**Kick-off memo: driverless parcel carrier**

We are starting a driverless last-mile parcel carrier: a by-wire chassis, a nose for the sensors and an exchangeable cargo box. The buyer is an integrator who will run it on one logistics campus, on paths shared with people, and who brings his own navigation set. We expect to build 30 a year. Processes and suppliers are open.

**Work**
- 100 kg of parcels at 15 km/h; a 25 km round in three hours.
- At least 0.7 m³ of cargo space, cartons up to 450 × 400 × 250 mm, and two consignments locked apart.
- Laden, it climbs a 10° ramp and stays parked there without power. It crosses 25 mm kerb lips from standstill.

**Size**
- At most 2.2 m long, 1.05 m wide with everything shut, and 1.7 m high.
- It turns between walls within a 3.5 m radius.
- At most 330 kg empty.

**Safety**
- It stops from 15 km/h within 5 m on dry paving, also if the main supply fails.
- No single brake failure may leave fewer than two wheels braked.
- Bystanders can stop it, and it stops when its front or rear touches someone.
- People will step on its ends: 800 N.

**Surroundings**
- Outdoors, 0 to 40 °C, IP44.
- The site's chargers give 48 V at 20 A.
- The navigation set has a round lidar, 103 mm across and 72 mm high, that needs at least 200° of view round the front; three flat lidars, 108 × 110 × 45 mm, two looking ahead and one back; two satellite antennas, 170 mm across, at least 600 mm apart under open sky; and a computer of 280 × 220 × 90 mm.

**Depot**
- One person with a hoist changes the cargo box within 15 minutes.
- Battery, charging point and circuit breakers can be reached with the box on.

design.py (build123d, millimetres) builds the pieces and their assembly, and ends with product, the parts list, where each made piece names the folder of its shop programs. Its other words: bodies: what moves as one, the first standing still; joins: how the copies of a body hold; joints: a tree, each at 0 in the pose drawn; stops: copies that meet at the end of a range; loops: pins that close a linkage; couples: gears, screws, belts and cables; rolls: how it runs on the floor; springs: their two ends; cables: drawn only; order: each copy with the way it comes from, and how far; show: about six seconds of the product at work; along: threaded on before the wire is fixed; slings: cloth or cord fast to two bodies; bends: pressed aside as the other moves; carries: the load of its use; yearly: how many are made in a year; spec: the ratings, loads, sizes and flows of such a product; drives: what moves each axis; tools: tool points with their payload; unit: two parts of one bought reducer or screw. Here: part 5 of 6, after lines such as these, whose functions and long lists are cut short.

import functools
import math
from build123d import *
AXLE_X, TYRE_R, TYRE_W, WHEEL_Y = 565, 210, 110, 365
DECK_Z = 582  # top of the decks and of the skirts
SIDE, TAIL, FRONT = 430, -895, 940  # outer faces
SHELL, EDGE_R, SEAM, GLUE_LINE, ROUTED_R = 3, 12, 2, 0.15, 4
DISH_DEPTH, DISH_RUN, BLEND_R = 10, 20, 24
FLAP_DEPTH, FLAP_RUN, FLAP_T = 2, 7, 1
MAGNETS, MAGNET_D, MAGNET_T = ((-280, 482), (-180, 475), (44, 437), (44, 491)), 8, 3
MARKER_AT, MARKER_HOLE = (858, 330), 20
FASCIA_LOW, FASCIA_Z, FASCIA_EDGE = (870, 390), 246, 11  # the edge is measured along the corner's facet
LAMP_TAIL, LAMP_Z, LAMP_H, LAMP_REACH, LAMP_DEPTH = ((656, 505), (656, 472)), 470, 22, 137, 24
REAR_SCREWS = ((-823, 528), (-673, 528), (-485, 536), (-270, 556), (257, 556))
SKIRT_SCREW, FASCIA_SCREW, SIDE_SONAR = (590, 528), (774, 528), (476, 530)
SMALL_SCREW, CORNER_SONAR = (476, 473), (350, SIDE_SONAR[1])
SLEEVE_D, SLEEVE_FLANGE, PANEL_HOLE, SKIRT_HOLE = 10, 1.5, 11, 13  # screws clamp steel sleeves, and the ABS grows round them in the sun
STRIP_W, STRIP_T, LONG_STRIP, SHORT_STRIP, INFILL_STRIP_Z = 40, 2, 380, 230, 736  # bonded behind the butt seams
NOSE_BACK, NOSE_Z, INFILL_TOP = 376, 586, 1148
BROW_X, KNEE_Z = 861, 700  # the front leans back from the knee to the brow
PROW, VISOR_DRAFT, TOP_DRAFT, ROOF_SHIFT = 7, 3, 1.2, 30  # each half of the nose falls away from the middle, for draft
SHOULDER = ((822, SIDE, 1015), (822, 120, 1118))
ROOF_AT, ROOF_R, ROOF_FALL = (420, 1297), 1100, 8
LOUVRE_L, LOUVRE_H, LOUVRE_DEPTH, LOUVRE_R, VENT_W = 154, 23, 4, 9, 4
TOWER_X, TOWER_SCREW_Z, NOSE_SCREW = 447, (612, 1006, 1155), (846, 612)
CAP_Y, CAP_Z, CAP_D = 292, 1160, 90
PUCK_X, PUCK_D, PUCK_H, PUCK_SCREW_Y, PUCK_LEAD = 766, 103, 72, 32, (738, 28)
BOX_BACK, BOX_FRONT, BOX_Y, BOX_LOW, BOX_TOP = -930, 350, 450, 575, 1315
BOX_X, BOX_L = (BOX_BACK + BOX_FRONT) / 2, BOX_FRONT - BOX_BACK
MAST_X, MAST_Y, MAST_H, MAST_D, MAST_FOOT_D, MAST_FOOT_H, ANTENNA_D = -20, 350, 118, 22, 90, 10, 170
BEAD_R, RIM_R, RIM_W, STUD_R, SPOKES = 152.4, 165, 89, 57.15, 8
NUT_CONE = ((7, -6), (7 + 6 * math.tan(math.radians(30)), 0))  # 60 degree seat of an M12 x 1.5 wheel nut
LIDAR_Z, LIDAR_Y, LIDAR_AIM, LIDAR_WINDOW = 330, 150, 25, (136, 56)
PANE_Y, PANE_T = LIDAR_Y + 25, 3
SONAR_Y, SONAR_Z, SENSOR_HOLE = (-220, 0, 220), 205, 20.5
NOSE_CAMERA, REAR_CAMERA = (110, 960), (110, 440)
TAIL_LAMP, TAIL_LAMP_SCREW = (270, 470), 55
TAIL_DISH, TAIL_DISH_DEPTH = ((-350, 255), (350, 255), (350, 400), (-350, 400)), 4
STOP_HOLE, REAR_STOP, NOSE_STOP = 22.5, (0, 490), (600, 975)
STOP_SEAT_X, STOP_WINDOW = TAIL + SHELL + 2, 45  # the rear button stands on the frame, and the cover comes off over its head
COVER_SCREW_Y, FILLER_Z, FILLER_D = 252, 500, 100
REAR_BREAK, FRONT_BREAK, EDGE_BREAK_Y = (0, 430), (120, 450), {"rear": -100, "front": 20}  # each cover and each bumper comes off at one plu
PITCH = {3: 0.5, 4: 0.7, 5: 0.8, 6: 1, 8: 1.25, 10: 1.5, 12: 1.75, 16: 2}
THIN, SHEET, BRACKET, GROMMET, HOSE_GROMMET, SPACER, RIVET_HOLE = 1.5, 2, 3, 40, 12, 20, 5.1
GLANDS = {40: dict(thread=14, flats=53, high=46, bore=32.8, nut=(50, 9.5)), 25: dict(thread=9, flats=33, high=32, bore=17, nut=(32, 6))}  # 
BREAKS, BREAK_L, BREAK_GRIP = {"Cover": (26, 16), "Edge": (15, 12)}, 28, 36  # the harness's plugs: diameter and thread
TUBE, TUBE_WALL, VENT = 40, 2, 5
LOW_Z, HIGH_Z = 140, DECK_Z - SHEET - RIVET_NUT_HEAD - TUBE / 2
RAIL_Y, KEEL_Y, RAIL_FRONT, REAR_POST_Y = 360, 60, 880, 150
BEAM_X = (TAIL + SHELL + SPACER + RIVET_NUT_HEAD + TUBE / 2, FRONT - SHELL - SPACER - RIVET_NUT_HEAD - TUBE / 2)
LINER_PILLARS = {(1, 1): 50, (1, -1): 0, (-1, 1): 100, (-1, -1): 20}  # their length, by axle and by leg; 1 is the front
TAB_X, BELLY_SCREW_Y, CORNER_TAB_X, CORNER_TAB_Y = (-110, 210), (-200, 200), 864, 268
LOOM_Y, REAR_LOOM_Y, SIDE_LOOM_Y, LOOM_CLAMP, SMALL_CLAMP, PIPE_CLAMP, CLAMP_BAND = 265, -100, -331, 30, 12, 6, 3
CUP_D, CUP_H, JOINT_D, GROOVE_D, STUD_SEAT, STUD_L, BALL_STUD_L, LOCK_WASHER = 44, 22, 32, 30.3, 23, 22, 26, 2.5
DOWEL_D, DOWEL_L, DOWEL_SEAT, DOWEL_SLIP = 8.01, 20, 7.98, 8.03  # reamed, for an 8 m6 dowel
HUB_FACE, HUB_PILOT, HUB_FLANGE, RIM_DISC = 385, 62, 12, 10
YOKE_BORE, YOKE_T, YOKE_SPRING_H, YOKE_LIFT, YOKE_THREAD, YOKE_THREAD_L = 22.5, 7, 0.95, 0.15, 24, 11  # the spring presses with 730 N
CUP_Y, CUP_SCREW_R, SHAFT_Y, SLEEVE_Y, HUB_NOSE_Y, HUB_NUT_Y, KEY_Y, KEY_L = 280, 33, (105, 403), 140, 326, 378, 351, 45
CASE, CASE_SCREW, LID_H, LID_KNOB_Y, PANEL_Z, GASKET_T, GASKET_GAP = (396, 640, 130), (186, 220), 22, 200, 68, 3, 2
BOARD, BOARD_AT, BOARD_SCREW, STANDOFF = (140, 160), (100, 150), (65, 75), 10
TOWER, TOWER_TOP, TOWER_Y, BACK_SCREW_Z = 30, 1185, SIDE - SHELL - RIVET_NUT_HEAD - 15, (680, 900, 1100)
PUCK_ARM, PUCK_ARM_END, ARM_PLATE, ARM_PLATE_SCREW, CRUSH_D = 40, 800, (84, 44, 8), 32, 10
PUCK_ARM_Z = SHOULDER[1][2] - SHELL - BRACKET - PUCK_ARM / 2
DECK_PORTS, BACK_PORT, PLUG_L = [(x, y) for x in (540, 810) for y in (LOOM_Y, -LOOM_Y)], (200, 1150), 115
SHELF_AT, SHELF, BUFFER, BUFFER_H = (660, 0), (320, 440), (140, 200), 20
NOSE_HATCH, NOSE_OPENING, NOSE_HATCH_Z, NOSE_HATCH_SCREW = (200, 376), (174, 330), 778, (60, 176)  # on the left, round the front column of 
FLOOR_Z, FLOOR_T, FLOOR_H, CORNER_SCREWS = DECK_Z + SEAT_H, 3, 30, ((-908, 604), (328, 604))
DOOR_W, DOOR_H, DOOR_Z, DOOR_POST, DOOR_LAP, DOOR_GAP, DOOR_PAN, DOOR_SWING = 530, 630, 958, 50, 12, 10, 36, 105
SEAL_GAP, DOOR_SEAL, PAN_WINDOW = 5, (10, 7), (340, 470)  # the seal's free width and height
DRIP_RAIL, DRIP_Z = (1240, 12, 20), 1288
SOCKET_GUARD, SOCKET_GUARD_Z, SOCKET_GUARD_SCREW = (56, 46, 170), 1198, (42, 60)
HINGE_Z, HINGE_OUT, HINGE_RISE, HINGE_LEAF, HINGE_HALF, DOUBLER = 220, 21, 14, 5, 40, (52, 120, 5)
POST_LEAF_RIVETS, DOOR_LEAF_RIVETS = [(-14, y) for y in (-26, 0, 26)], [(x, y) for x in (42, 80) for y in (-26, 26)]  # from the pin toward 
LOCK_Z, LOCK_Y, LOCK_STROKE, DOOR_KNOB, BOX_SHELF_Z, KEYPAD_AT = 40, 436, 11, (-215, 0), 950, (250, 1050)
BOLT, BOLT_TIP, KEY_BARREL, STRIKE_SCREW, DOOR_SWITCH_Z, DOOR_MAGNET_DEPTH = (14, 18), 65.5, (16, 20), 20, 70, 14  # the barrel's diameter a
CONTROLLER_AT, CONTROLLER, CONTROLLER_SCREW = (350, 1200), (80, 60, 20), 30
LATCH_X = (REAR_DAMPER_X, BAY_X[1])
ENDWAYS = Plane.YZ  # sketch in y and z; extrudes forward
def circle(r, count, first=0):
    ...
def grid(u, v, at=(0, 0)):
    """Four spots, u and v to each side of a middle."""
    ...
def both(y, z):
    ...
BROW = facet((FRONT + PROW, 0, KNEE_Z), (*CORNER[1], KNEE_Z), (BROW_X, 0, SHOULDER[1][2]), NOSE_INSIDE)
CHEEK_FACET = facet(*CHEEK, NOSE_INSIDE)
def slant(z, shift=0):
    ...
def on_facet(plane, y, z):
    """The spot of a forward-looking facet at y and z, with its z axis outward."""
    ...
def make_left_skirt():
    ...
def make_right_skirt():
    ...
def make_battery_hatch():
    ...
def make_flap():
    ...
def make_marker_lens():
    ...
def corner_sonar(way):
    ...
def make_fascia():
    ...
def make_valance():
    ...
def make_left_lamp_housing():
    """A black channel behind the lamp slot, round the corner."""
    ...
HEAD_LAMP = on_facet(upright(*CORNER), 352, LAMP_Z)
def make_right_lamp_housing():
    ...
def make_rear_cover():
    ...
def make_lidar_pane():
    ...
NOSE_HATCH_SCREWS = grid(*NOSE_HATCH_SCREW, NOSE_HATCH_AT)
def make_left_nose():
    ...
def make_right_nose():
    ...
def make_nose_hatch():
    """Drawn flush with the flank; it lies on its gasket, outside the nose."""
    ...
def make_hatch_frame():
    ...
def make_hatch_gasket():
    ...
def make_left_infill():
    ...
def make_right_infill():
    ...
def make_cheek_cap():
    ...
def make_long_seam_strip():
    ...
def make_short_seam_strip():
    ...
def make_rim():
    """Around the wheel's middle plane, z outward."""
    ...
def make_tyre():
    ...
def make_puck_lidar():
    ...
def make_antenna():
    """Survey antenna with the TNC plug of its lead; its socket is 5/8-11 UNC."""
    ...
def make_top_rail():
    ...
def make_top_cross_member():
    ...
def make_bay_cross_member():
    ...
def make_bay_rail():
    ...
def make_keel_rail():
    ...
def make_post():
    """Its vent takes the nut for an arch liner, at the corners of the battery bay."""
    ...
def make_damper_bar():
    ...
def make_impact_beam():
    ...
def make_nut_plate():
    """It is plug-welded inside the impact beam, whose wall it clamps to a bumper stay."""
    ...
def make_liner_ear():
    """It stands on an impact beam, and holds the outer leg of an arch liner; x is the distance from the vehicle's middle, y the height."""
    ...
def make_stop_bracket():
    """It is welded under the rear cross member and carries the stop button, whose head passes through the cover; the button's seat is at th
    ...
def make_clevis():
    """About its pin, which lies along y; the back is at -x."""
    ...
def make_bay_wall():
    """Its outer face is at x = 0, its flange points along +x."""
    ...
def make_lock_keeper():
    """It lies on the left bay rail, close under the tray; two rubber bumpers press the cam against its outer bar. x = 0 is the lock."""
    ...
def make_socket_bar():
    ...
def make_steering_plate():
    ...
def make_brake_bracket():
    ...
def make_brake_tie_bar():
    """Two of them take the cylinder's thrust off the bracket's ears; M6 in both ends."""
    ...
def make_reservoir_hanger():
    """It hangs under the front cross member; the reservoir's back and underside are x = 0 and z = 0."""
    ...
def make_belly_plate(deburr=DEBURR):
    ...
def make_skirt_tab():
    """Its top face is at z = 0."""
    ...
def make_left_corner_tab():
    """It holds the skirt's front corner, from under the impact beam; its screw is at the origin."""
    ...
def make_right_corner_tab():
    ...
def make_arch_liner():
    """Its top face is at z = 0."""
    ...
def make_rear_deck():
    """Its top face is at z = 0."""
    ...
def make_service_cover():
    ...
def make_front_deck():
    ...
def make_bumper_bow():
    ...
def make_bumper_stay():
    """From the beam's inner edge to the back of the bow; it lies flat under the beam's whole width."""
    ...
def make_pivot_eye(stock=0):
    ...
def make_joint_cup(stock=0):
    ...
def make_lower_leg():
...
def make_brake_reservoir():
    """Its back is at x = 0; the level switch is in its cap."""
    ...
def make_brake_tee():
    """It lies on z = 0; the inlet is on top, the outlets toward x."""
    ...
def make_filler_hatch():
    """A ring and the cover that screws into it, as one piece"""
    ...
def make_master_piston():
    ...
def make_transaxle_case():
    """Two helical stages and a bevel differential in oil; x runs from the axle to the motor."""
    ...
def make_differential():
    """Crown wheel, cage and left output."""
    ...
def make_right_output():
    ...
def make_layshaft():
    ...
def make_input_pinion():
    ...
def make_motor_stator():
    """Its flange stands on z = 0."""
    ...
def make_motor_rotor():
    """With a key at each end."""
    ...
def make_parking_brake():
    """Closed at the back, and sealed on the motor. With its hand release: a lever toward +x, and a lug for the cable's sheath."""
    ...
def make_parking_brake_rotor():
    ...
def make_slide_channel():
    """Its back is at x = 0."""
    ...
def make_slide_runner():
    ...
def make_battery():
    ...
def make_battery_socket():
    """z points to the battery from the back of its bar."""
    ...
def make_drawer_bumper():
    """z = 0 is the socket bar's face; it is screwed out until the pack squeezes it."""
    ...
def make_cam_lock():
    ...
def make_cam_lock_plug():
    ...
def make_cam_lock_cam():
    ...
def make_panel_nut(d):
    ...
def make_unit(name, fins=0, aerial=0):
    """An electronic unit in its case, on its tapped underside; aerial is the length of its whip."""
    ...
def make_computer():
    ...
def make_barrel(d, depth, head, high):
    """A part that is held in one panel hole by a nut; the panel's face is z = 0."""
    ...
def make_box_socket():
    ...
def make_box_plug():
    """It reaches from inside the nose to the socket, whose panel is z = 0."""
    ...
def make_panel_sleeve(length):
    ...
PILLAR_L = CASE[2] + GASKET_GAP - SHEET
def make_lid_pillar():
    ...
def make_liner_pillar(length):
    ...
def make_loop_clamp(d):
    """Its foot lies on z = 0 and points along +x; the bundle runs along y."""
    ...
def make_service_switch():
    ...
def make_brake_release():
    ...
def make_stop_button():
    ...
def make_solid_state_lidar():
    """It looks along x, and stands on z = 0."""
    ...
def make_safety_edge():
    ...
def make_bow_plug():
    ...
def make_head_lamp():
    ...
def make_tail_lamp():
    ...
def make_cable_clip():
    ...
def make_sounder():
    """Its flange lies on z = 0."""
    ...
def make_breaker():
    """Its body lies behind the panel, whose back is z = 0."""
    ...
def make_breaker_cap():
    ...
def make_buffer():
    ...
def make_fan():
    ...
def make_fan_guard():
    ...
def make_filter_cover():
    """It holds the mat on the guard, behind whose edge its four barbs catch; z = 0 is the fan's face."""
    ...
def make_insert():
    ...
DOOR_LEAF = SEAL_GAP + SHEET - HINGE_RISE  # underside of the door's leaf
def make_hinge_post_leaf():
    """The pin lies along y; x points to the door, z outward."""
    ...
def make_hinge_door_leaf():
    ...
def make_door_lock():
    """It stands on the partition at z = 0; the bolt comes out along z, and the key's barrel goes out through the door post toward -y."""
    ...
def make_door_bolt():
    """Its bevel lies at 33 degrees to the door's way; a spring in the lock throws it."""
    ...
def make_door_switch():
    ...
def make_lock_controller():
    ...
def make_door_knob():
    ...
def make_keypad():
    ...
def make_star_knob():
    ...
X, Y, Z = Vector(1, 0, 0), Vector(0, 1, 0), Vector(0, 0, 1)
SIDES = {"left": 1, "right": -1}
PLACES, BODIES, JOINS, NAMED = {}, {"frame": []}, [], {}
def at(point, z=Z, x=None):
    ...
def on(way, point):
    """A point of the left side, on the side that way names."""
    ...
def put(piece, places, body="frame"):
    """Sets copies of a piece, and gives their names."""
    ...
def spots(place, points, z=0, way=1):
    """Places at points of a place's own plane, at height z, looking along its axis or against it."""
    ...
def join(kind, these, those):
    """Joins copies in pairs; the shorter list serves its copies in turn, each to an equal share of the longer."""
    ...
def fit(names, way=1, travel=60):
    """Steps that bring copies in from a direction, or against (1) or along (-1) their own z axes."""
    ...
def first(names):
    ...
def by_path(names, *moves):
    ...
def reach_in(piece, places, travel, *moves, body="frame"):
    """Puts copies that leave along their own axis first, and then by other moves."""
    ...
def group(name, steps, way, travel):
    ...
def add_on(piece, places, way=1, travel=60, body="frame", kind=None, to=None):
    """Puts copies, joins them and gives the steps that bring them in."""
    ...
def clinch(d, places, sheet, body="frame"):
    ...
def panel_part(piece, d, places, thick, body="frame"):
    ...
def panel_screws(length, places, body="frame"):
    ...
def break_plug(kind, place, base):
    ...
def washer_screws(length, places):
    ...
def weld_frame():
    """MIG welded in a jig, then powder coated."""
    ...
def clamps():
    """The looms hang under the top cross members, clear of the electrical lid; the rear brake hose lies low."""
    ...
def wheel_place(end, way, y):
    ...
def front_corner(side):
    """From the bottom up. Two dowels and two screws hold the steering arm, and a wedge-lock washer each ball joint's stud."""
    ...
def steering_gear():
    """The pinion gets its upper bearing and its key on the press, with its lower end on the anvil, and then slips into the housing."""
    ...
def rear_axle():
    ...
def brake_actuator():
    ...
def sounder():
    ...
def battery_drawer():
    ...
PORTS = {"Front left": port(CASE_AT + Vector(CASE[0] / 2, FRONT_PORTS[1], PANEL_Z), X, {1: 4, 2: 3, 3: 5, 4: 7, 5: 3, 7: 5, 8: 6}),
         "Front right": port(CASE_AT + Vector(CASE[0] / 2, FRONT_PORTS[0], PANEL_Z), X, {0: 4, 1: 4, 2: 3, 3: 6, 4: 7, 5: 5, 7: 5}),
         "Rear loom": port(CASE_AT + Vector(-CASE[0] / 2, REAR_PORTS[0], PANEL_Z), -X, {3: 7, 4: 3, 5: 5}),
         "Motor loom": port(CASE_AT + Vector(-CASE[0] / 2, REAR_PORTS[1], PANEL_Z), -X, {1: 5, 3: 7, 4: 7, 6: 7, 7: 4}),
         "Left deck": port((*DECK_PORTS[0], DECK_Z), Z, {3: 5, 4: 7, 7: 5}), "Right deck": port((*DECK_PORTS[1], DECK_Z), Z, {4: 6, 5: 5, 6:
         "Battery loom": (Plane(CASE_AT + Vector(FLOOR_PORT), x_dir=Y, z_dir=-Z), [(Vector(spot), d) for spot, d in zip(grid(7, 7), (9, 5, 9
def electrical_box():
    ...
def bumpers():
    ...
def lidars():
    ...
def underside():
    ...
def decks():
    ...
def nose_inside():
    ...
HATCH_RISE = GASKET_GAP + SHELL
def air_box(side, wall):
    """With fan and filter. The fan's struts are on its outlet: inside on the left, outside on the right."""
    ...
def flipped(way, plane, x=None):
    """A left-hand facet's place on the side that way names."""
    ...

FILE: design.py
def covers():
    here, ways = Location(), (1, -1)
    cover = put("Rear cover", at((TAIL, 0, 0), Z, Y))
    tail = at((TAIL, 0, 0), -X, -Y)
    lamps = spots(tail, both(*TAIL_LAMP))
    steps = first(cover) + panel_part("Sonar", 20, spots(tail, [(y, SONAR_Z) for y in SONAR_Y]), SHELL) + panel_part("Camera", 20, spots(tail, both(*REAR_CAMERA)), SHELL)
    steps += add_on("Tail lamp", lamps) + washer_screws(10, [p for lamp in lamps for p in spots(lamp, both(TAIL_LAMP_SCREW, 0), -SHELL, -1)])
    steps += add_on("Lidar pane", tail * Pos(0, LIDAR_Z, -TAIL_DISH_DEPTH), kind="glue", to=cover)
    screws = both(COVER_SCREW_Y, LOW_Z) + both(COVER_SCREW_Y, HIGH_Z)
    steps += add_on("Spacer", spots(tail, screws, -SHELL, -1), kind="glue", to=cover)
    steps += break_plug("Cover", tail * Pos(*REAR_BREAK, -SHELL) * Rot(180, 0, 0), cover)
    order = panel_part("Stop button", 22, [at((STOP_SEAT_X, *REAR_STOP), -X)], BRACKET) + group("rear cover", steps, -X, 150) + panel_screws(40, spots(tail, screws))

    face = at((FRONT, 0, 0), X, Y)
    fascia, valance = put("Fascia", here), put("Valance", here)
    join("glue", fascia, valance)
    steps = first(fascia) + fit(valance, -Z) + add_on("Lidar pane", spots(face, both(PANE_Y, LIDAR_Z), -SHELL, -1), kind="glue", to=fascia)
    steps += panel_part("Sonar", 20, spots(face, [(y, SONAR_Z) for y in SONAR_Y]), SHELL) + add_on("Spacer", spots(face, both(COVER_SCREW_Y, LOW_Z), -SHELL, -1), kind="glue", to=valance)
    steps += add_on("Long seam strip", spots(face, [(0, FASCIA_Z)], -SHELL, -1), kind="glue", to=fascia + valance) + add_on("Filler hatch", face * Pos(0, FILLER_Z, 0), kind="glue", to=fascia)
    steps += panel_part("Sonar", 20, [corner_sonar(w).location for w in ways], SHELL) + break_plug("Cover", face * Pos(*FRONT_BREAK, -SHELL) * Rot(180, 0, 0), fascia)
    for side, w in SIDES.items():
        housing = put(f"{side.title()} lamp housing", here)
        join("glue", housing, fascia)
        lamp = add_on("Head lamp", flipped(w, HEAD_LAMP.offset(3 - LAMP_DEPTH), HEAD_LAMP.z_dir.cross(Z)), kind="glue", to=housing)
        steps += group(f"{side} head lamp", first(housing) + lamp, Vector(-1, -w, 0).normalized(), 80)
    order += group("front cover", steps, X, 400) + panel_screws(40, spots(face, both(COVER_SCREW_Y, LOW_Z)))
    order += panel_screws(12, [at(on(w, (FASCIA_SCREW[0], SIDE, FASCIA_SCREW[1])), Y * w) for w in ways])

    for side, w in SIDES.items():
        def outside(points, depth=0, way=1):
            return [at((x, w * (SIDE - depth), z), Y * w * way, X) for x, z in points]

        def lying(depth, thick):  # a flat piece that is drawn in x and z
            return at((0, w * (SIDE - depth) + (thick if w > 0 else 0), 0), -Y, X)

        panel, tabs = put(f"{side.title()} skirt", here), [at((x, w * RAIL_Y, LOW_Z - TUBE / 2 - THIN), Z, X * w) for x in TAB_X]
        magnets, flap = put("Magnet", outside(MAGNETS, DISH_DEPTH + FLAP_DEPTH + MAGNET_T)), put("Flap", lying(DISH_DEPTH + FLAP_DEPTH, FLAP_T))
        join("glue", magnets, panel)
        join("magnet", flap, magnets)
        steps = first(panel) + add_on("Skirt tab", tabs, Y * -w, kind="glue", to=panel) + fit(magnets) + panel_part("Sonar", 20, outside([SIDE_SONAR]), SHELL)
        corner = at((BEAM_X[1], w * CORNER_TAB_Y, LOW_Z - TUBE / 2))
        steps += add_on(f"{side.title()} corner tab", corner, Y * -w, kind="glue", to=panel)
        steps += add_on("Marker lamp", outside([MARKER_AT], 0, -1), kind="glue", to=panel) + add_on("Marker lens", lying(0, 3), Y * w, kind="glue", to=panel)
        steps += add_on("Cable clip", outside([SMALL_SCREW], SHELL, -1)) + washer_screws(8, outside([SMALL_SCREW]))
        order += group(f"{side} skirt", steps, Y * w, 200) + panel_screws(12, outside(REAR_SCREWS, DISH_DEPTH) + outside([SKIRT_SCREW]))
        order += add_on("Tapping screw", [tab * Pos(0, 0, -SHEET) * Rot(180, 0, 0) for tab in tabs + [corner]]) + fit(flap, Y * w)
    return order


def wheels():
    steps = []
    for end, name in ((1, "front"), (-1, "rear")):
        for side, way in SIDES.items():
            place, body = wheel_place(end, way, WHEEL_Y), f"{side} {name} wheel"
            NAMED[body] = put("Tyre", place, body)[0]
            steps += fit(put("Rim", place, body) + [NAMED[body]], 1, 160) + add_on("Wheel nut", spots(place, circle(STUD_R, 4), HUB_FACE + RIM_DISC - WHEEL_Y), body=body)
    return steps


def nose():
    here, ways, shoulder = Location(), (1, -1), at((PUCK_X, 0, SHOULDER[1][2]))
    halves = put("Left nose", here) + put("Right nose", here)
    join("glue", halves[:1], halves[1:])
    steps = first(halves[:1]) + fit(halves[1:], -Y)
    for (side, w), half in zip(SIDES.items(), halves):
        infill, (x, z), (x_over, z_over) = put(f"{side.title()} infill", here), slant(INFILL_STRIP_Z), slant(INFILL_TOP)
        join("glue", infill, [half])
        steps += fit(infill, -X) + add_on("Cheek cap", flipped(w, on_facet(CHEEK_FACET, CAP_Y, CAP_Z)), kind="glue", to=[half])
        steps += add_on("Short seam strip", at((x, w * (SIDE - SHELL - LOUVRE_DEPTH), z), Y * -w, (x_over - x, 0, z_over - z)), kind="glue", to=infill + [half])
    brow, sag = on_facet(BROW.offset(-SHELL), STRIP_W / 2, (KNEE_Z + SHOULDER[1][2]) / 2), ROOF_R - math.sqrt((ROOF_R - SHELL) ** 2 - (ROOF_SHIFT + STRIP_W / 2) ** 2)
    inward = Vector(-brow.z_dir.X, 0, -brow.z_dir.Z)
    for strip in (at((brow.origin.X, 0, brow.origin.Z), inward, inward.cross(Y)), Pos(ROOF_AT[0], 0, ROOF_AT[1]) * Rot(0, ROOF_FALL, 0) * Pos(LONG_STRIP / 2 - 10, 0, -sag) * Rot(180, 0, 0)):
        steps += add_on("Long seam strip", strip, 1, 30, kind="glue", to=halves)
    doubler, arm = put("Lidar doubler", shoulder * Pos(0, 0, -SHELL - BRACKET)), put("Lidar arm", Pos((PUCK_ARM_START + PUCK_ARM_END) / 2, 0, PUCK_ARM_Z))
    plate_at = at((TOWER_X + TOWER / 2, 0, PUCK_ARM_Z), X, Y)
    plate = put("Lidar arm plate", plate_at)
    join("weld", doubler + plate, arm)
    join("glue", doubler, halves)
    steps += group("lidar arm", first(arm) + fit(doubler) + fit(plate, -X), -Z, 60) + add_on("Puck lidar", shoulder, X, 200)
    steps += add_on("Button screw M5x12", spots(shoulder, [(0, w * PUCK_SCREW_Y) for w in ways], -SHELL - BRACKET, -1))
    steps += panel_part("Camera", 20, [flipped(w, on_facet(BROW, *NOSE_CAMERA)) for w in ways], SHELL) + panel_part("Stop button", 22, [at((NOSE_STOP[0], SIDE, NOSE_STOP[1]), Y)], SHELL)
    frame_at = at((0, SIDE - SHELL, 0), -Y, X)
    frame = put("Hatch frame", frame_at)
    join("glue", frame, halves[:1])
    steps += group("hatch frame", first(frame) + clinch(6, spots(frame_at, NOSE_HATCH_SCREWS, SHEET), frame), -Y, 30) + air_box("right", halves[1:])
    steps = add_on("Nose seal", Pos(0, 0, DECK_Z), Z, 15, kind="glue", to=["Front deck-1"]) + group("nose", steps, Z, 720) + panel_screws(12, [at((NOSE_SCREW[0], w * SIDE, NOSE_SCREW[1]), Y * w) for w in ways])
    steps += add_on("Button screw M6x40", spots(plate_at, both(ARM_PLATE_SCREW, 0), -TOWER - SHEET, -1))
    return steps + panel_screws(20, [at((TOWER_X, w * SIDE, z), Y * w) for w in ways for z in TOWER_SCREW_Z])


def nose_hatch():
    """Last of all. Through it the box, the nose's sensors, the stop button and the fans are plugged in, and computer, fuses and filters are changed."""
    steps = reach_in("Box plug", at((BOX_FRONT, *BACK_PORT), X), PLUG_L + 10, Z * (NOSE_HATCH_Z - BACK_PORT[1]), X * 190, Y * 400)
    hatch, screws = put("Nose hatch", Pos(0, HATCH_RISE, 0)), [at((x, SIDE + HATCH_RISE, z), Y) for x, z in NOSE_HATCH_SCREWS]
    cover = first(hatch) + add_on("Hatch gasket", at((0, SIDE + GASKET_GAP, 0), -Y, X), kind="glue", to=hatch) + air_box("left", hatch)
    return steps + group("nose hatch", cover, Y, 120) + add_on("Hatch sleeve", screws, 1, 20) + add_on("Button screw M6x16", [p * Pos(0, 0, SLEEVE_FLANGE) for p in screws])


DOORS = {"front": 1, "rear": -1}


def cargo_box():
    """TIG welded from inside, in stitches, and sealed."""
    ways = (1, -1)
    shell, floor = put("Box shell", Pos(BOX_X, 0, 0)), put("Box floor", Pos(BOX_X, 0, FLOOR_Z))
    front_at, rear_at = at((BOX_FRONT - SHEET, 0, 0), X, Y), at((BOX_BACK, 0, 0), X, Y)
    front, rear, partition = put("Box front wall", front_at), put("Box rear wall", rear_at), put("Box partition", at((BOX_X - SHEET / 2, 0, 0), X, Y))
    shelves = put("Box shelf", [Pos(BOX_X + w * (BOX_SHELF_L + SHEET) / 2, 0, BOX_SHELF_Z) for w in ways])
    for these, those in ((front + rear + partition, shell), (front + rear + partition, floor), (shelves, partition), (shelves, front + rear)):
        join("weld", these, those)
    steps = first(floor) + clinch(6, [at((x, w * (BOX_Y - SHEET - FLOOR_T), z), Y * -w) for w in ways for x, z in CORNER_SCREWS], floor) + fit(partition, Z) + fit(shelves, Z)
    doublers = put("Hinge doubler", [at((BOX_X + w * DOUBLER_X, BOX_Y - SHEET, DOOR_Z + z), -Y, X * w) for w in ways for z in (HINGE_Z, -HINGE_Z)])
    join("weld", doublers, front + rear)
    join("weld", doublers, shell)
    roof = at((BOX_X, 0, BOX_TOP))
    blocks = put("Lifting block", spots(roof, LIFT_SPOTS, -SHEET))
    join("weld", blocks, rear + front)
    join("weld", blocks, shell)
    steps += fit(front, X) + fit(rear, -X) + fit(doublers, Y) + fit(blocks, Z) + fit(shell, Z, 760) + add_on("Button screw M6x10", [at((x, w * BOX_Y, z), Y * w) for w in ways for x, z in CORNER_SCREWS])
    steps += add_on("Blanking screw", spots(roof, LIFT_SPOTS)) + add_on("Drip rail", Pos(BOX_X, BOX_Y, DRIP_Z), Y, kind="glue", to=shell)
    socket, guard_at = front_at * Pos(*BACK_PORT, SHEET), at((BOX_FRONT - SHEET, BACK_PORT[0], SOCKET_GUARD_Z))
    guard, guard_screws = put("Socket guard", guard_at), (guard_at * ENDWAYS.location, grid(*SOCKET_GUARD_SCREW))
    steps += add_on("Box socket", socket) + reach_in("Panel nut M24", socket * Pos(0, 0, -SHEET) * Rot(180, 0, 0), 100, Y * 400)
    steps += [{"group": "socket guard", "steps": first(guard) + clinch(5, spots(*guard_screws, -SHEET, -1), guard)}] + by_path(["@socket guard"], X * -100, Z * -40, Y * 400)
    steps += add_on("Button screw M5x6", spots(*guard_screws, SHEET))
    masts = [at((BOX_X + MAST_X, w * MAST_Y, BOX_TOP)) for w in ways]
    feet = put("Antenna foot", masts)
    join("glue", feet, shell)  # foot and stalk are only bedded in sealant, and held by the nut
    steps += fit(feet) + add_on("Antenna stalk", [m * Pos(0, 0, MAST_FOOT_H) for m in masts], kind="glue", to=feet)
    steps += reach_in("Lock nut M12", [m * Pos(0, 0, -SHEET) * Rot(180, 0, 0) for m in masts], 80, X * -150, Y * 900) + add_on("Antenna", [m * Pos(0, 0, MAST_FOOT_H + MAST_H) for m in masts])
    keypad = rear_at * Pos(*KEYPAD_AT, 0) * Rot(180, 0, 0)
    steps += add_on("Keypad", keypad) + reach_in("Button screw M4x8", spots(keypad, grid(60, 35), -SHEET, -1), 150, Y * 350)
    controller = at((BOX_X + SHEET / 2, *CONTROLLER_AT), X, Y)
    steps += reach_in("Lock controller", controller, 100, Y * 250) + reach_in("Button screw M4x8", spots(controller, both(CONTROLLER_SCREW, 0), -SHEET, -1), 80, Y * 250)
    for name, w in DOORS.items():
        lock = at((BOX_X + w * SHEET / 2, LOCK_Y, DOOR_Z - w * LOCK_Z), X * w, Z * w)
        NAMED[name + " lock"] = put("Door lock", lock) + put("Door bolt", lock, name + " door bolt")
        steps += by_path(NAMED[name + " lock"], Y * -8, X * w * 60, Y * 100) + reach_in("Button screw M4x8", spots(lock, both(20, 0), -SHEET, -1), 80, Y * 100)
        switch = put("Door switch", at((BOX_X + w * (DOOR_POST - 7), BOX_Y - SHEET, DOOR_Z - w * (LOCK_Z + DOOR_SWITCH_Z)), -Y, X))
        join("glue", switch, shell)
        steps += by_path(switch, Y * -5, X * w * 60, Y * 100)
    steps = group("cargo box", steps, Z, 800) + reach_in("Star knob", [at((x, 0, FLOOR_Z + FLOOR_T)) for x in LATCH_X], 100, X * -40, Y * 600)
    for name, w in DOORS.items():
        body, outer = name + " door", at((BOX_X + w * DOOR_X, BOX_Y + SEAL_GAP, DOOR_Z), Y, X * w)
        skin, inner = put("Door skin", outer, body), outer * Rot(180, 0, 0)
        hinges = [at((BOX_X + w * HINGE_X, BOX_Y + HINGE_RISE, DOOR_Z + z), Y, X * -w) for z in (HINGE_Z, -HINGE_Z)]
        shell_, edge = put("Door pan", inner, body), inner * Pos(DOOR_GAP - DOOR_W / 2 - SHEET, -LOCK_Z, BOLT_DEPTH) * ENDWAYS.location
        join("glue", shell_, skin)
        door = first(shell_) + clinch(5, spots(edge, both(STRIKE_SCREW, 0), 2 * SHEET), shell_, body) + add_on("Door strike", edge, -1, body=body)
        door += add_on("Button screw M5x8", spots(edge, both(STRIKE_SCREW, 0), 0, -1), body=body)
        door += add_on("Magnet", spots(edge, [(-DOOR_SWITCH_Z, DOOR_MAGNET_DEPTH - BOLT_DEPTH)], 2 * SHEET, -1), body=body, kind="glue", to=shell_) + fit(skin, Y) + add_on("Door gasket", inner, 1, 50, body, "glue", skin)
        door += add_on("Door knob", spots(outer, [DOOR_KNOB], SHEET), body=body) + add_on("Button screw M5x10", spots(inner, [DOOR_KNOB], SHEET), body=body)
        leaves = put("Hinge post leaf", hinges), put("Hinge door leaf", hinges, body)
        NAMED[body] = [leaves[0][0], leaves[1][0]]
        for pair in zip(*leaves):
            door += fit(list(pair), Y)
        door += add_on("Rivet 5x9", [p for h in hinges for p in spots(h, DOOR_LEAF_RIVETS, DOOR_LEAF + HINGE_LEAF)], body=body, kind="stake", to=leaves[1])
        steps += [{"group": body, "steps": door}] + by_path(["@" + body], X * w * 9, Y * 60)
        steps += add_on("Rivet 5x12", [p for h in hinges for p in spots(h, POST_LEAF_RIVETS, HINGE_LEAF - HINGE_RISE)])
    return steps


ORDER = (weld_frame() + battery_drawer() + rear_axle() + clamps() + steering_gear() + front_corner("left") + front_corner("right") + brake_actuator() + sounder() + electrical_box()
         + lidars() + underside() + decks() + nose_inside() + covers() + bumpers() + wheels() + nose() + cargo_box() + nose_hatch())


def copies(piece, shape):
    return [place * shape for place in PLACES[piece]]


if __name__ == "__main__":
    assembly = Compound(children=[
        *copies("Bay cross member", make_bay_cross_member()),  # Bay cross member
        *copies("Bay rail", make_bay_rail()),  # Bay rail
        *copies("Keel rail", make_keel_rail()),  # Keel rail
        *copies("Impact beam", make_impact_beam()),  # Impact beam
        *copies("Post", make_post()),  # Post
        *copies("Damper bar", make_damper_bar()),  # Damper bar
        *copies("Top cross member", make_top_cross_member()),  # Top cross member
        *copies("Top rail", make_top_rail()),  # Top rail
        *copies("Bay wall", make_bay_wall()),  # Bay wall
        *copies("Socket bar", make_socket_bar()),  # Socket bar
        *copies("Steering plate", make_steering_plate()),  # Steering plate
        *copies("Brake bracket", make_brake_bracket()),  # Brake bracket
        *copies("Lock keeper", make_lock_keeper()),  # Lock keeper
        *copies("Nut plate", make_nut_plate()),  # Nut plate
        *copies("Liner ear", make_liner_ear()),  # Liner ear
        *copies("Stop bracket", make_stop_bracket()),  # Stop bracket
        *copies("Clevis", make_clevis()),  # Clevis
        *copies("Rivet nut M8", make_rivet_nut(8)),  # Rivet nut M8
        *copies("Rivet nut M6", make_rivet_nut(6)),  # Rivet nut M6
        *copies("Clinch nut M5", make_clinch_nut(5)),  # Clinch nut M5
        *copies("Drawer bumper", make_drawer_bumper()),  # Drawer bumper
        *copies("Slide channel", make_slide_channel()),  # Slide channel
        *copies("Slide runner", make_slide_runner()),  # Slide runner
        *copies("Button screw M5x6", make_button_screw(5, 6)),  # Button screw M5x6
        *copies("Battery tray", make_battery_tray()),  # Battery tray
        *copies("Clinch nut M6", make_clinch_nut(6)),  # Clinch nut M6
        *copies("Button screw M5x8", make_button_screw(5, 8)),  # Button screw M5x8
        *copies("Battery", make_battery()),  # Battery
        *copies("Socket screw M6x12", make_socket_screw(6, 12)),  # Socket screw M6x12
        *copies("Battery socket", make_battery_socket()),  # Battery socket
        *copies("Button screw M5x10", make_button_screw(5, 10)),  # Button screw M5x10
        *copies("Cam lock nut", make_panel_nut(19)),  # Cam lock nut
        *copies("Cam lock cam", make_cam_lock_cam()),  # Cam lock cam
        *copies("Battery hatch", make_battery_hatch()),  # Battery hatch
        *copies("Panel sleeve", make_panel_sleeve(SHELL)),  # Panel sleeve
        *copies("Button screw M6x12", make_button_screw(6, 12)),  # Button screw M6x12
        *copies("Cam lock", make_cam_lock()),  # Cam lock
        *copies("Cam lock plug", make_cam_lock_plug()),  # Cam lock plug
        *copies("Button screw M4x8", make_button_screw(4, 8)),  # Button screw M4x8
        *copies("Transaxle case", make_transaxle_case()),  # Transaxle case
        *copies("Differential", make_differential()),  # Differential
        *copies("Right output", make_right_output()),  # Right output
        *copies("Layshaft", make_layshaft()),  # Layshaft
        *copies("Input pinion", make_input_pinion()),  # Input pinion
        *copies("Motor stator", make_motor_stator()),  # Motor stator
        *copies("Motor rotor", make_motor_rotor()),  # Motor rotor
        *copies("Socket screw M8x25", make_socket_screw(8, 25)),  # Socket screw M8x25
        *copies("Parking brake", make_parking_brake()),  # Parking brake
        *copies("Parking brake rotor", make_parking_brake_rotor()),  # Parking brake rotor
        *copies("Socket screw M5x55", make_socket_screw(5, 55)),  # Socket screw M5x55
        *copies("Axle tube", make_axle_tube()),  # Axle tube
        *copies("Axle end", make_axle_end()),  # Axle end
        *copies("Damper lug", make_damper_lug()),  # Damper lug
        *copies("Trailing arm", make_trailing_arm()),  # Trailing arm

        *copies("Axle brace", make_axle_brace()),  # Axle brace
        *copies("Pivot eye", make_pivot_eye()),  # Pivot eye
        *copies("Axle flange", make_axle_flange()),  # Axle flange
        *copies("Pivot bush", make_pivot_bush()),  # Pivot bush
        *copies("Pivot sleeve", make_pivot_sleeve()),  # Pivot sleeve
        *copies("Socket screw M8x20", make_socket_screw(8, 20)),  # Socket screw M8x20
        *copies("Half shaft", make_half_shaft()),  # Half shaft
        *copies("Key 8x45", make_key(8, 7, KEY_L)),  # Key 8x45
        *copies("Hub spacer", make_hub_spacer()),  # Hub spacer
        *copies("Shaft seal", make_shaft_seal()),  # Shaft seal
        *copies("Rear caliper carrier", make_rear_caliper_carrier()),  # Rear caliper carrier
        *copies("Socket screw M6x16", make_socket_screw(6, 16)),  # Socket screw M6x16
        *copies("Rear hub", make_rear_hub()),  # Rear hub
        *copies("Wheel stud", make_wheel_stud()),  # Wheel stud
        *copies("Brake disc", make_brake_disc()),  # Brake disc
        *copies("Flange nut M16", make_flange_nut()),  # Flange nut M16
        *copies("Caliper", make_caliper()),  # Caliper
        *copies("Bolt M10x60", make_bolt(10, 60)),  # Bolt M10x60
        *copies("Lock nut M10", make_nut(10, 8.4, 3)),  # Lock nut M10
        *copies("Rear damper tube", make_damper_body("rear")),  # Rear damper tube
        *copies("Rear damper rod", make_damper_rod("rear")),  # Rear damper rod
        *copies("Rear spring", make_rear_spring()),  # Rear spring
        *copies("Damper head", make_damper_head()),  # Damper head
        *copies("Left knuckle", make_left_knuckle()),  # Left knuckle
        *copies("Dowel", turned((0, 0), (DOWEL_D / 2, 0, 0.8), (DOWEL_D / 2, DOWEL_L, 0.8), (0, DOWEL_L))),  # Dowel
        *copies("Steering arm", make_steering_arm()),  # Steering arm
        *copies("Front caliper carrier", make_front_caliper_carrier()),  # Front caliper carrier
        *copies("Button screw M6x16", make_button_screw(6, 16)),  # Button screw M6x16
        *copies("Stub axle", make_stub_axle()),  # Stub axle
        *copies("Front hub", make_front_hub()),  # Front hub
        *copies("Bearing 6205 outer ring", make_outer_ring(6205)),  # Bearing 6205 outer ring
        *copies("Bearing 6205 inner ring", make_inner_ring(6205)),  # Bearing 6205 inner ring
        *copies("Bearing spacer", make_bearing_spacer()),  # Bearing spacer
        *copies("Joint cup", make_joint_cup()),  # Joint cup
        *copies("Lower leg", make_lower_leg()),  # Lower leg
        *copies("Damper saddle", make_damper_saddle()),  # Damper saddle
        *copies("Ball joint socket", make_ball_joint_socket()),  # Ball joint socket
        *copies("Ball joint stud", make_ball_stud(BALL_STUD_L)),  # Ball joint stud
        *copies("Wedge-lock washer", ring(13, 19.5, 0, LOCK_WASHER)),  # Wedge-lock washer
        *copies("Circlip", make_circlip()),  # Circlip
        *copies("Front damper tube", make_damper_body("front")),  # Front damper tube
        *copies("Front damper rod", make_damper_rod("front")),  # Front damper rod
        *copies("Front spring", make_front_spring()),  # Front spring
        *copies("Upper leg", make_upper_leg()),  # Upper leg
        *copies("Right knuckle", make_right_knuckle()),  # Right knuckle
        *copies("Steering housing", make_steering_housing()),  # Steering housing
        *copies("Rack", make_rack()),  # Rack
        *copies("Pinion", make_pinion()),  # Pinion
        *copies("Rack bush", make_rack_bush()),  # Rack bush
        *copies("Bearing 6002 outer ring", make_outer_ring(6002)),  # Bearing 6002 outer ring
        *copies("Bearing 6002 inner ring", make_inner_ring(6002)),  # Bearing 6002 inner ring
        *copies("Bearing 6004 outer ring", make_outer_ring(6004)),  # Bearing 6004 outer ring
        *copies("Bearing 6004 inner ring", make_inner_ring(6004)),  # Bearing 6004 inner ring
        *copies("Key 5x25", make_key(5, 5, 25)),  # Key 5x25
        *copies("Rack yoke", make_rack_yoke()),  # Rack yoke
        *copies("Yoke spring", make_yoke_spring()),  # Yoke spring
        *copies("Yoke plug", make_yoke_plug()),  # Yoke plug
        *copies("Steering motor", make_steering_motor()),  # Steering motor
        *copies("Steering motor output", make_steering_output()),  # Steering motor output
        *copies("Socket screw M6x20", make_socket_screw(6, 20)),  # Socket screw M6x20
        *copies("Bellows", make_bellows()),  # Bellows
        *copies("Tie rod", make_tie_rod()),  # Tie rod
        *copies("Left-hand nut", make_nut(12, 6)),  # Left-hand nut
        *copies("Inner tie rod socket", make_inner_tie_rod_socket()),  # Inner tie rod socket
        *copies("Inner tie rod stud", make_inner_tie_rod_stud()),  # Inner tie rod stud
        *copies("Thin nut M12", make_nut(12, 6)),  # Thin nut M12
        *copies("Outer tie rod socket", make_tie_rod_socket()),  # Outer tie rod socket
        *copies("Outer tie rod stud", make_ball_stud(STUD_L)),  # Outer tie rod stud
        *copies("Lock nut M12", make_nut(12, 10.8, 3.6)),  # Lock nut M12
        *copies("Brake tie bar", make_brake_tie_bar()),  # Brake tie bar
        *copies("Brake actuator", make_brake_actuator()),  # Brake actuator
        *copies("Brake actuator rod", make_brake_actuator_rod()),  # Brake actuator rod
        *copies("Master cylinder", make_master_cylinder()),  # Master cylinder
        *copies("Master piston", make_master_piston()),  # Master piston
        *copies("Reservoir hanger", make_reservoir_hanger()),  # Reservoir hanger
        *copies("Brake reservoir", make_brake_reservoir()),  # Brake reservoir
        *copies("Brake tee", make_brake_tee()),  # Brake tee
        *copies("Sounder", make_sounder()),  # Sounder
        *copies("Hose grommet", make_grommet(HOSE_GROMMET, PIPE_CLAMP)),  # Hose grommet
        *copies("Loom clamp", make_loop_clamp(LOOM_CLAMP)),  # Loom clamp
        *copies("Small loom clamp", make_loop_clamp(SMALL_CLAMP)),  # Small loom clamp
        *copies("Tapping screw", make_tapping_screw()),  # Tapping screw
        *copies("Pipe clamp", make_loop_clamp(PIPE_CLAMP)),  # Pipe clamp
        *copies("Electrical case", make_electrical_case()),  # Electrical case
        *copies("Standoff M3x12", ring(3, 4.2, 0, SHEET + STANDOFF)),  # Standoff M3x12
        *copies("Grommet", make_grommet(GROMMET, 32)),  # Grommet
        *copies("Cable gland M40", make_gland(40)),  # Cable gland M40
        *copies("Gland nut M40", make_gland_nut(40)),  # Gland nut M40
        *copies("Cable gland M25", make_gland(25)),  # Cable gland M25
        *copies("Gland nut M25", make_gland_nut(25)),  # Gland nut M25
        *copies("Front left seal", make_port_seal("Front left")),  # Front left seal
        *copies("Front right seal", make_port_seal("Front right")),  # Front right seal
        *copies("Rear loom seal", make_port_seal("Rear loom")),  # Rear loom seal
        *copies("Motor loom seal", make_port_seal("Motor loom")),  # Motor loom seal
        *copies("Left deck seal", make_port_seal("Left deck")),  # Left deck seal
        *copies("Right deck seal", make_port_seal("Right deck")),  # Right deck seal
        *copies("Battery loom seal", make_port_seal("Battery loom")),  # Battery loom seal
        *copies("Lidar lead seal", slit_seal(25, [(Vector(), 6)])),  # Lidar lead seal
        *copies("Cover socket", make_break_socket("Cover")),  # Cover socket
        *copies("Cover plug", make_break_plug("Cover")),  # Cover plug
        *copies("Edge socket", make_break_socket("Edge")),  # Edge socket
        *copies("Edge plug", make_break_plug("Edge")),  # Edge plug
        *copies("Case corner", make_case_corner()),  # Case corner
        *copies("Left pod", make_left_pod()),  # Left pod
        *copies("Right pod", make_right_pod()),  # Right pod
        *copies("Brake release", make_brake_release()),  # Brake release
        *copies("Service switch", make_service_switch()),  # Service switch
        *copies("Breaker 15 A", make_breaker()),  # Breaker 15 A
        *copies("Breaker 25 A", make_breaker()),  # Breaker 25 A
        *copies("Breaker cap", make_breaker_cap()),  # Breaker cap
        *copies("Panel nut M24", make_panel_nut(24)),  # Panel nut M24
        *copies("Charging socket", make_barrel(24, 26, 32, 12)),  # Charging socket
        *copies("Diagnostic socket", make_barrel(24, 26, 32, 8)),  # Diagnostic socket
        *copies("Traction controller", make_unit("Traction controller", fins=8)),  # Traction controller
        *copies("Converter", make_unit("Converter", fins=6)),  # Converter
        *copies("Contactor", make_unit("Contactor")),  # Contactor
        *copies("Main fuse", make_unit("Main fuse")),  # Main fuse
        *copies("Steering driver", make_unit("Steering driver")),  # Steering driver
        *copies("Safety relay", make_unit("Safety relay")),  # Safety relay
        *copies("Terminal block", make_unit("Terminal block")),  # Terminal block
        *copies("Backup battery", make_unit("Backup battery")),  # Backup battery
        *copies("Chassis board", make_chassis_board()),  # Chassis board
        *copies("Button screw M3x6", make_button_screw(3, 6)),  # Button screw M3x6
        *copies("Lid pillar", make_lid_pillar()),  # Lid pillar
        *copies("Electrical lid", make_electrical_lid()),  # Electrical lid
        *copies("Lid gasket", make_lid_gasket()),  # Lid gasket
        *copies("Lid knob", make_door_knob()),  # Lid knob
        *copies("Lidar stand", make_lidar_stand()),  # Lidar stand
        *copies("Stand foot", make_stand_foot()),  # Stand foot
        *copies("Stand cheek", make_stand_cheek()),  # Stand cheek
        *copies("Solid-state lidar", make_solid_state_lidar()),  # Solid-state lidar
        *copies("Front lidar hood", make_front_lidar_hood()),  # Front lidar hood
        *copies("Rear lidar hood", make_rear_lidar_hood()),  # Rear lidar hood
        *copies("Hood gasket", make_hood_gasket()),  # Hood gasket
        *copies("Button screw M6x20", make_button_screw(6, 20)),  # Button screw M6x20
        *copies("Belly plate", make_belly_plate()),  # Belly plate
        *copies("Arch liner", make_arch_liner()),  # Arch liner
        *copies("Liner pillar 20", make_liner_pillar(20)),  # Liner pillar 20
        *copies("Liner pillar 50", make_liner_pillar(50)),  # Liner pillar 50
        *copies("Liner pillar 100", make_liner_pillar(100)),  # Liner pillar 100
        *copies("Rear deck", make_rear_deck()),  # Rear deck
        *copies("Front deck", make_front_deck()),  # Front deck
        *copies("Box seat", make_box_seat()),  # Box seat
        *copies("Socket screw M8x35", make_socket_screw(8, 35)),  # Socket screw M8x35
        *copies("Latch pad", make_latch_pad()),  # Latch pad
        *copies("Button screw M8x20", make_button_screw(8, 20)),  # Button screw M8x20
        *copies("Service cover", make_service_cover()),  # Service cover
        *copies("Nose angle", make_nose_angle()),  # Nose angle
        *copies("Tower post", make_tower_post()),  # Tower post
        *copies("Tower bar", make_tower_bar()),  # Tower bar
        *copies("Crush sleeve", ring(6.4, CRUSH_D, 0, TOWER - TUBE_WALL)),  # Crush sleeve
        *copies("Back panel", make_back_panel()),  # Back panel
        *copies("Back seal", make_back_seal()),  # Back seal
        *copies("Box socket", make_box_socket()),  # Box socket
        *copies("Air box", make_air_box()),  # Air box
        *copies("Insert M4x6", make_insert()),  # Insert M4x6
        *copies("Fan", make_fan()),  # Fan
        *copies("Fan filter", make_fan_filter()),  # Fan filter
        *copies("Fan guard", make_fan_guard()),  # Fan guard
        *copies("Filter cover", make_filter_cover()),  # Filter cover
        *copies("Button screw M4x35", make_button_screw(4, 35)),  # Button screw M4x35
        *copies("Rubber buffer", make_buffer()),  # Rubber buffer
        *copies("Computer shelf", make_computer_shelf()),  # Computer shelf
        *copies("Computer", make_computer()),  # Computer
        *copies("Satellite receiver", make_unit("Satellite receiver")),  # Satellite receiver
        *copies("Modem", make_unit("Modem", aerial=130)),  # Modem
        *copies("Radio receiver", make_unit("Radio receiver", aerial=160)),  # Radio receiver
        *copies("Sensor fuse block", make_unit("Sensor fuse block")),  # Sensor fuse block
        *copies("Button screw M6x10", make_button_screw(6, 10)),  # Button screw M6x10
        *copies("Rear cover", make_rear_cover()),  # Rear cover
        *copies("Sonar", make_barrel(20, 20, 24, 2.5)),  # Sonar
        *copies("Panel nut M20", make_panel_nut(20)),  # Panel nut M20
        *copies("Camera", make_barrel(20, 30, 28, 6)),  # Camera
        *copies("Stop button", make_stop_button()),  # Stop button
        *copies("Panel nut M22", make_panel_nut(22)),  # Panel nut M22
        *copies("Tail lamp", make_tail_lamp()),  # Tail lamp
        *copies("Washer M4", ring(4.3, 9, 0, 0.8)),  # Washer M4
        *copies("Button screw M4x10", make_button_screw(4, 10)),  # Button screw M4x10
        *copies("Lidar pane", make_lidar_pane()),  # Lidar pane
        *copies("Spacer", ring(8.4, 16, 0, SPACER)),  # Spacer
        *copies("Button screw M6x40", make_button_screw(6, 40)),  # Button screw M6x40
        *copies("Fascia", make_fascia()),  # Fascia
        *copies("Valance", make_valance()),  # Valance
        *copies("Long seam strip", make_long_seam_strip()),  # Long seam strip
        *copies("Filler hatch", make_filler_hatch()),  # Filler hatch
        *copies("Left lamp housing", make_left_lamp_housing()),  # Left lamp housing
        *copies("Head lamp", make_head_lamp()),  # Head lamp
        *copies("Right lamp housing", make_right_lamp_housing()),  # Right lamp housing
        *copies("Left skirt", make_left_skirt()),  # Left skirt
        *copies("Magnet", turned((0, 0), (MAGNET_D / 2, 0, 0.2), (MAGNET_D / 2, MAGNET_T, 0.2), (0, MAGNET_T))),  # Magnet
        *copies("Flap", make_flap()),  # Flap
        *copies("Skirt tab", make_skirt_tab()),  # Skirt tab
        *copies("Left corner tab", make_left_corner_tab()),  # Left corner tab
        *copies("Right corner tab", make_right_corner_tab()),  # Right corner tab
        *copies("Marker lamp", turned((0, 0), (MARKER_HOLE / 2 - 0.05, 0), (MARKER_HOLE / 2 - 0.05, 18, 1), (0, 18))),  # Marker lamp
        *copies("Marker lens", make_marker_lens()),  # Marker lens
        *copies("Cable clip", make_cable_clip()),  # Cable clip
        *copies("Right skirt", make_right_skirt()),  # Right skirt
        *copies("Bumper bow", make_bumper_bow()),  # Bumper bow
        *copies("Bumper stay", make_bumper_stay()),  # Bumper stay
        *copies("Bow plug", make_bow_plug()),  # Bow plug
        *copies("Safety edge", make_safety_edge()),  # Safety edge
        *copies("Button screw M8x16", make_button_screw(8, 16)),  # Button screw M8x16
        *copies("Bolt M8x25", make_bolt(8, 25)),  # Bolt M8x25
        *copies("Tyre", make_tyre()),  # Tyre
        *copies("Rim", make_rim()),  # Rim
        *copies("Wheel nut", make_wheel_nut()),  # Wheel nut
        *copies("Left nose", make_left_nose()),  # Left nose
        *copies("Right nose", make_right_nose()),  # Right nose
        *copies("Nose seal", make_nose_seal()),  # Nose seal
        *copies("Hatch frame", make_hatch_frame()),  # Hatch frame
        *copies("Nose hatch", make_nose_hatch()),  # Nose hatch
        *copies("Hatch gasket", make_hatch_gasket()),  # Hatch gasket
        *copies("Hatch sleeve", make_panel_sleeve(HATCH_RISE + SHELL)),  # Hatch sleeve
        *copies("Left infill", make_left_infill()),  # Left infill
        *copies("Cheek cap", make_cheek_cap()),  # Cheek cap
        *copies("Right infill", make_right_infill()),  # Right infill
        *copies("Short seam strip", make_short_seam_strip()),  # Short seam strip
        *copies("Lidar doubler", make_lidar_doubler()),  # Lidar doubler
        *copies("Lidar arm", make_lidar_arm()),  # Lidar arm
        *copies("Lidar arm plate", make_lidar_arm_plate()),  # Lidar arm plate
        *copies("Puck lidar", make_puck_lidar()),  # Puck lidar
        *copies("Button screw M5x12", make_button_screw(5, 12)),  # Button screw M5x12
        *copies("Box shell", make_box_shell()),  # Box shell
        *copies("Box floor", make_box_floor()),  # Box floor
        *copies("Box front wall", make_box_front_wall()),  # Box front wall
        *copies("Box rear wall", make_box_rear_wall()),  # Box rear wall
        *copies("Box partition", make_box_partition()),  # Box partition
        *copies("Box shelf", make_box_shelf()),  # Box shelf
        *copies("Hinge doubler", make_hinge_doubler()),  # Hinge doubler
        *copies("Lifting block", make_lifting_block()),  # Lifting block
        *copies("Blanking screw", make_set_screw(10, 12)),  # Blanking screw
        *copies("Drip rail", make_drip_rail()),  # Drip rail
        *copies("Socket guard", make_socket_guard()),  # Socket guard
        *copies("Antenna foot", make_antenna_foot()),  # Antenna foot
        *copies("Antenna stalk", make_antenna_stalk()),  # Antenna stalk
        *copies("Antenna", make_antenna()),  # Antenna
        *copies("Keypad", make_keypad()),  # Keypad
        *copies("Door lock", make_door_lock()),  # Door lock
        *copies("Door bolt", make_door_bolt()),  # Door bolt
        *copies("Door switch", make_door_switch()),  # Door switch
        *copies("Lock controller", make_lock_controller()),  # Lock controller
        *copies("Star knob", make_star_knob()),  # Star knob
        *copies("Box plug", make_box_plug()),  # Box plug
        *copies("Door skin", make_door_skin()),  # Door skin
        *copies("Door pan", make_door_pan()),  # Door pan
        *copies("Door strike", make_door_strike()),  # Door strike
        *copies("Door gasket", make_door_gasket()),  # Door gasket
        *copies("Door knob", make_door_knob()),  # Door knob
        *copies("Hinge post leaf", make_hinge_post_leaf()),  # Hinge post leaf
        *copies("Hinge door leaf", make_hinge_door_leaf()),  # Hinge door leaf
        *copies("Rivet 5x9", make_rivet(5, 9)),  # Rivet 5x9
        *copies("Rivet 5x12", make_rivet(5, 12)),  # Rivet 5x12
    ])

# What each piece is
PURPLE, YELLOW, GREY, BLACK, ZINC, BARE = "#524fa8 paint", "#e0b010 paint", "#666c70 paint", "black paint", "zinc steel", "aluminium"
STEEL, ALUMINIUM = "mild steel S235", "aluminium 5052-H32"
PIECES = {}


def made(material, finish, *names):
    PIECES.update({name: {"folder": name.lower().replace(" ", "_"), "material": material, "finish": finish} for name in names})


def bought(name, what, finish=ZINC, material=None, grams=None, threads=None, **words):
    words.update(material=material, grams=grams, threads=threads)
    PIECES[name] = {"bought": what, "finish": finish, **{key: value for key, value in words.items() if value}}


def thread(d, points, start, end, male=False, pitch=None, plane=Plane.XY):
    return [{"male": male, "d": d, "pitch": pitch or PITCH[d], "from": list(plane.from_local_coords((*p, start))), "to": list(plane.from_local_coords((*p, end)))} for p in points]


MIDDLE = [(0, 0)]
made(STEEL, BLACK, "Bay cross member", "Bay rail", "Keel rail", "Impact beam", "Post", "Damper bar", "Top cross member", "Top rail", "Bay wall", "Socket bar", "Steering plate", "Brake bracket",
     "Axle tube", "Axle end", "Axle flange", "Damper lug", "Lock keeper", "Pivot eye", "Joint cup", "Lower leg", "Upper leg", "Damper saddle", "Bumper bow", "Nut plate", "Liner ear", "Stop bracket", "Tower post", "Tower bar")
made("structural steel S355", BLACK, "Trailing arm", "Axle brace", "Clevis", "Bumper stay")
made(STEEL, ZINC, "Front caliper carrier", "Rear caliper carrier", "Bearing spacer", "Hub spacer", "Nose angle", "Brake tie bar")
made("aluminium 6063-T6", BARE, "Case corner", "Lidar arm")
made("steel C45", ZINC, "Left knuckle", "Right knuckle", "Steering arm", "Front hub", "Rear hub", "Tie rod")
made("alloy steel 42CrMo4", "blackened steel", "Stub axle", "Half shaft")
made("alloy steel 42CrMo4", "steel", "Rack")
made("steel C45", "steel", "Pinion")
made("stainless steel 420", "stainless steel", "Brake disc")
made("stainless steel 304", "stainless steel", "Door strike")
made("phosphor bronze", "bronze", "Rack bush", "Rack yoke")
made("spring steel", "red paint", "Front spring", "Rear spring")
made("aluminium 6061-T6", BARE, "Steering housing", "Antenna stalk", "Box seat", "Lidar arm plate", "Lifting block")
made("aluminium 6061-T6", GREY, "Antenna foot")
made(ALUMINIUM, BARE, "Electrical case", "Electrical lid", "Lidar stand", "Belly plate", "Computer shelf", "Hatch frame", "Lidar doubler", "Skirt tab", "Stand foot", "Stand cheek",
     "Reservoir hanger")
made(ALUMINIUM, BLACK, "Battery tray", "Arch liner", "Rear deck", "Front deck", "Service cover", "Left corner tab", "Right corner tab")
made(ALUMINIUM, GREY, "Back panel", "Box shell", "Box floor", "Box front wall", "Box rear wall", "Box partition", "Box shelf", "Door skin", "Door pan", "Hinge doubler", "Socket guard")
made("galvanised steel DX51D", YELLOW, "Flap")
made("ABS", YELLOW, "Left skirt", "Right skirt", "Battery hatch", "Valance", "Rear cover")
made("ABS", PURPLE, "Fascia", "Left nose", "Right nose", "Nose hatch", "Cheek cap")
made("ABS", GREY, "Left infill", "Right infill")
made("PA12", "black plastic", "Left lamp housing", "Right lamp housing", "Left pod", "Right pod", "Air box", "Front lidar hood", "Rear lidar hood")
made("acrylic", "#e8701a plastic", "Marker lens")
made("acrylic", "#15151a plastic", "Lidar pane")
made("ABS", "black plastic", "Latch pad", "Long seam strip", "Short seam strip")
made("foam", "black foam", "Fan filter", "Lid gasket", "Nose seal", "Back seal", "Hatch gasket", "Hood gasket")
made("FR4", "green", "Chassis board")

for name in PLACES:
    size = name.split()[-1]
    for kind, standard in (("Button screw", "ISO7380"), ("Socket screw", "ISO4762"), ("Bolt", "ISO4017"), ("Lock nut", "ISO7040"), ("Thin nut", "ISO4035"),
                           ("Clinch nut", "CLINCH"), ("Standoff", "STANDOFF"), ("Washer", "ISO7089"), ("Rivet", "RIVET"), ("Insert", "INSERT")):
        if name == f"{kind} {size}":
            bought(name, f"{standard} {size}")
for size in BEARINGS:
    for part in ("inner", "outer"):
        bought(f"Bearing {size} {part} ring", f"BEARING {size}", "steel")
for d, (_, depth, length) in RIVET_NUTS.items():
    bought(f"Rivet nut M{d}", f"blind rivet nut M{d}, flat head, sheet 0.5-3, steel", ZINC, ZINC, 0.12 * d * d, thread(d, MIDDLE, length - depth, -depth))
for d in (20, 22, 24):
    bought(f"Panel nut M{d}", f"panel nut M{d} x 1.5", "black plastic", "PA6", 2, thread(d, MIDDLE, 0, 4, pitch=1.5))
bought("Tapping screw", "TAPPING 4.8x13")
bought("Blanking screw", "ISO4026 M10x12")
bought("Flange nut M16", "flange lock nut M16, DIN 6926", ZINC, "steel", 42, thread(16, MIDDLE, 0, 16))
bought("Wheel nut", "closed wheel nut M12 x 1.5, 60 degree cone seat, 19 across flats, class 10", "chrome", "steel", 38, thread(12, MIDDLE, NUT_CONE[0][1], 15, pitch=1.5))
bought("Magnet", f"MAGNET {MAGNET_D}x{MAGNET_T}", "nickel")
bought("Key 5x25", "parallel key DIN6885 A 5 x 5 x 25, steel C45", "steel", "steel C45", 5)
bought("Key 8x45", "parallel key DIN6885 A 8 x 7 x 45, steel C45", "steel", "steel C45", 19)
bought("Dowel", "hardened dowel pin 8 m6 x 20, steel, ISO 8734", "steel", "hardened steel, 60 HRC", 7.9)
bought("Wedge-lock washer", "wedge-lock washer pair M12, 13 x 19.5 x 2.5, DIN 25201", ZINC, "steel", 3)
bought("Yoke spring", "disc spring DIN 2093 B, 20 x 10.2 x 0.8, 748 N", "blackened steel", "spring steel", 1.5, flexible=True)
bought("Yoke plug", "headless adjusting screw M24 x 1.5 x 14, flat end, with locking patch", ZINC, "steel", 42, thread(YOKE_THREAD, MIDDLE, 14, 0, male=True, pitch=1.5))
bought("Crush sleeve", "aluminium round spacer M6 x 28, plain, outside 10", BARE, "aluminium", 3.5)
bought("Bow plug", "ribbed tube insert 40 x 15", "black plastic", "HDPE", 4)
bought("Circlip", "shaft circlip DIN 471 32 x 1.5, groove 30.3 x 1.6", "blackened steel", "spring steel", 3.5, flexible=True)
bought("Spacer", "aluminium round spacer M8 x 20, plain, outside 16", BARE, "aluminium", 8)
bought("Panel sleeve", "flanged compression limiter M6, 10 x 3, flange 18", "blackened steel", "steel", 4)
bought("Hatch sleeve", "flanged compression limiter M6, 10 x 8, flange 18", "blackened steel", "steel", 5)
bought("Lid pillar", "male-female hexagon pillar M5 x 130 + 8, 8 across flats, steel", ZINC, "steel", 56, thread(5, MIDDLE, 0, -8, male=True) + thread(5, MIDDLE, PILLAR_L, PILLAR_L - 10))
for length in filter(None, LINER_PILLARS.values()):
    bought(f"Liner pillar {length}", f"male-female hexagon pillar M6 x {length} + 15, 10 across flats, steel", ZINC, "steel", round(0.68 * length),
           thread(6, MIDDLE, 0, -15, male=True) + thread(6, MIDDLE, length, length - 16))
bought("Loom clamp", "cushioned loop clamp 30 mm, rubber-lined steel", "black rubber", "steel and rubber", 20)
bought("Small loom clamp", "cushioned loop clamp 12 mm, rubber-lined steel", "black rubber", "steel and rubber", 8)
bought("Pipe clamp", "cushioned loop clamp 6 mm, rubber-lined steel", "black rubber", "steel and rubber", 5)
bought("Grommet", "rubber grommet for a 40 mm hole, 40 x 32, 2 mm panel", "black rubber", "rubber", 7, flexible=True)
bought("Hose grommet", "rubber grommet for a 12 mm hole, 12 x 6, 2 mm panel", "black rubber", "rubber", 1, flexible=True)
for d, grams in ((40, 62), (25, 18)):
    bought(f"Cable gland M{d}", f"cable gland M{d} x 1.5, nylon, IP68, with sealing ring", "black plastic", "PA6", grams, thread(d, MIDDLE, 0, -GLANDS[d]["thread"], male=True, pitch=1.5))
    bought(f"Gland nut M{d}", f"gland lock nut M{d} x 1.5, nylon", "black plastic", "PA6", grams / 6, thread(d, MIDDLE, 0, GLANDS[d]["nut"][1], pitch=1.5))
for name, (_, ways) in PORTS.items():
    bought(f"{name} seal", "slit multi-hole sealing insert for an M40 gland, holes " + ", ".join(str(d) for d in sorted(d for _, d in ways)), "black rubber", "rubber", 17)
bought("Lidar lead seal", "slit sealing insert for an M25 gland, hole 6", "black rubber", "rubber", 4)
for kind, poles, grams in (("Cover", "10 poles and 2 coaxial", 30), ("Edge", "4 poles", 10)):
    bought(f"{kind} socket", f"sealed harness socket on a self-adhesive foot, {poles}, keyed", "black plastic", "PA6", grams, thread(BREAKS[kind][1], MIDDLE, BREAK_L, BREAK_L - 12, pitch=1))
    bought(f"{kind} plug", f"sealed screw-locking harness plug, {poles}, keyed", "black plastic", "PA6", grams, thread(BREAKS[kind][1], MIDDLE, 0, -10, male=True, pitch=1))
bought("Shaft seal", "rotary shaft seal 30 x 42 x 7, type A, nbr", "black rubber", "rubber", 12)
bought("Bellows", "steering rack bellows 30 x 35, 41 to 137 long", "black rubber", "rubber", 45, flexible=True)
bought("Rubber buffer", "rubber buffer mount 25 x 20 M6, stud 18 mm and tapped hole", "black rubber", "steel and rubber", 28,
       thread(6, MIDDLE, 0, -18, male=True) + thread(6, MIDDLE, BUFFER_H, BUFFER_H - 9))
bought("Star knob", "star knob 40, M8x30 stud, DIN 6336", "black plastic", "PA6-GF30", 34, thread(8, MIDDLE, 0, -30, male=True))
bought("Cable clip", "screw-mount cable tie base, M4 insert", "black plastic", "PA6", 4, thread(4, MIDDLE, 0, 7))
bought("Wheel stud", "knurled wheel stud M12 x 1.5 x 34, class 10.9", ZINC, "steel", 42, thread(12, MIDDLE, 0, RIM_DISC + 12, male=True, pitch=1.5))

WHEEL = "12 x 3.5 cast aluminium wheel, 4 x 114.3, 60 degree seats, with 110/50-12 tubeless tyre, 180 kg"
bought("Rim", WHEEL, BLACK, "aluminium", 2900)
bought("Tyre", WHEEL, "black rubber", "rubber", 2700)
PIVOT = "bonded rubber suspension bush 10 x 26 x 30, plated sleeve 35.7 long, 15 degrees each way"
bought("Pivot bush", PIVOT, "black rubber", "steel", 32)
bought("Pivot sleeve", PIVOT, ZINC, "steel", 33)
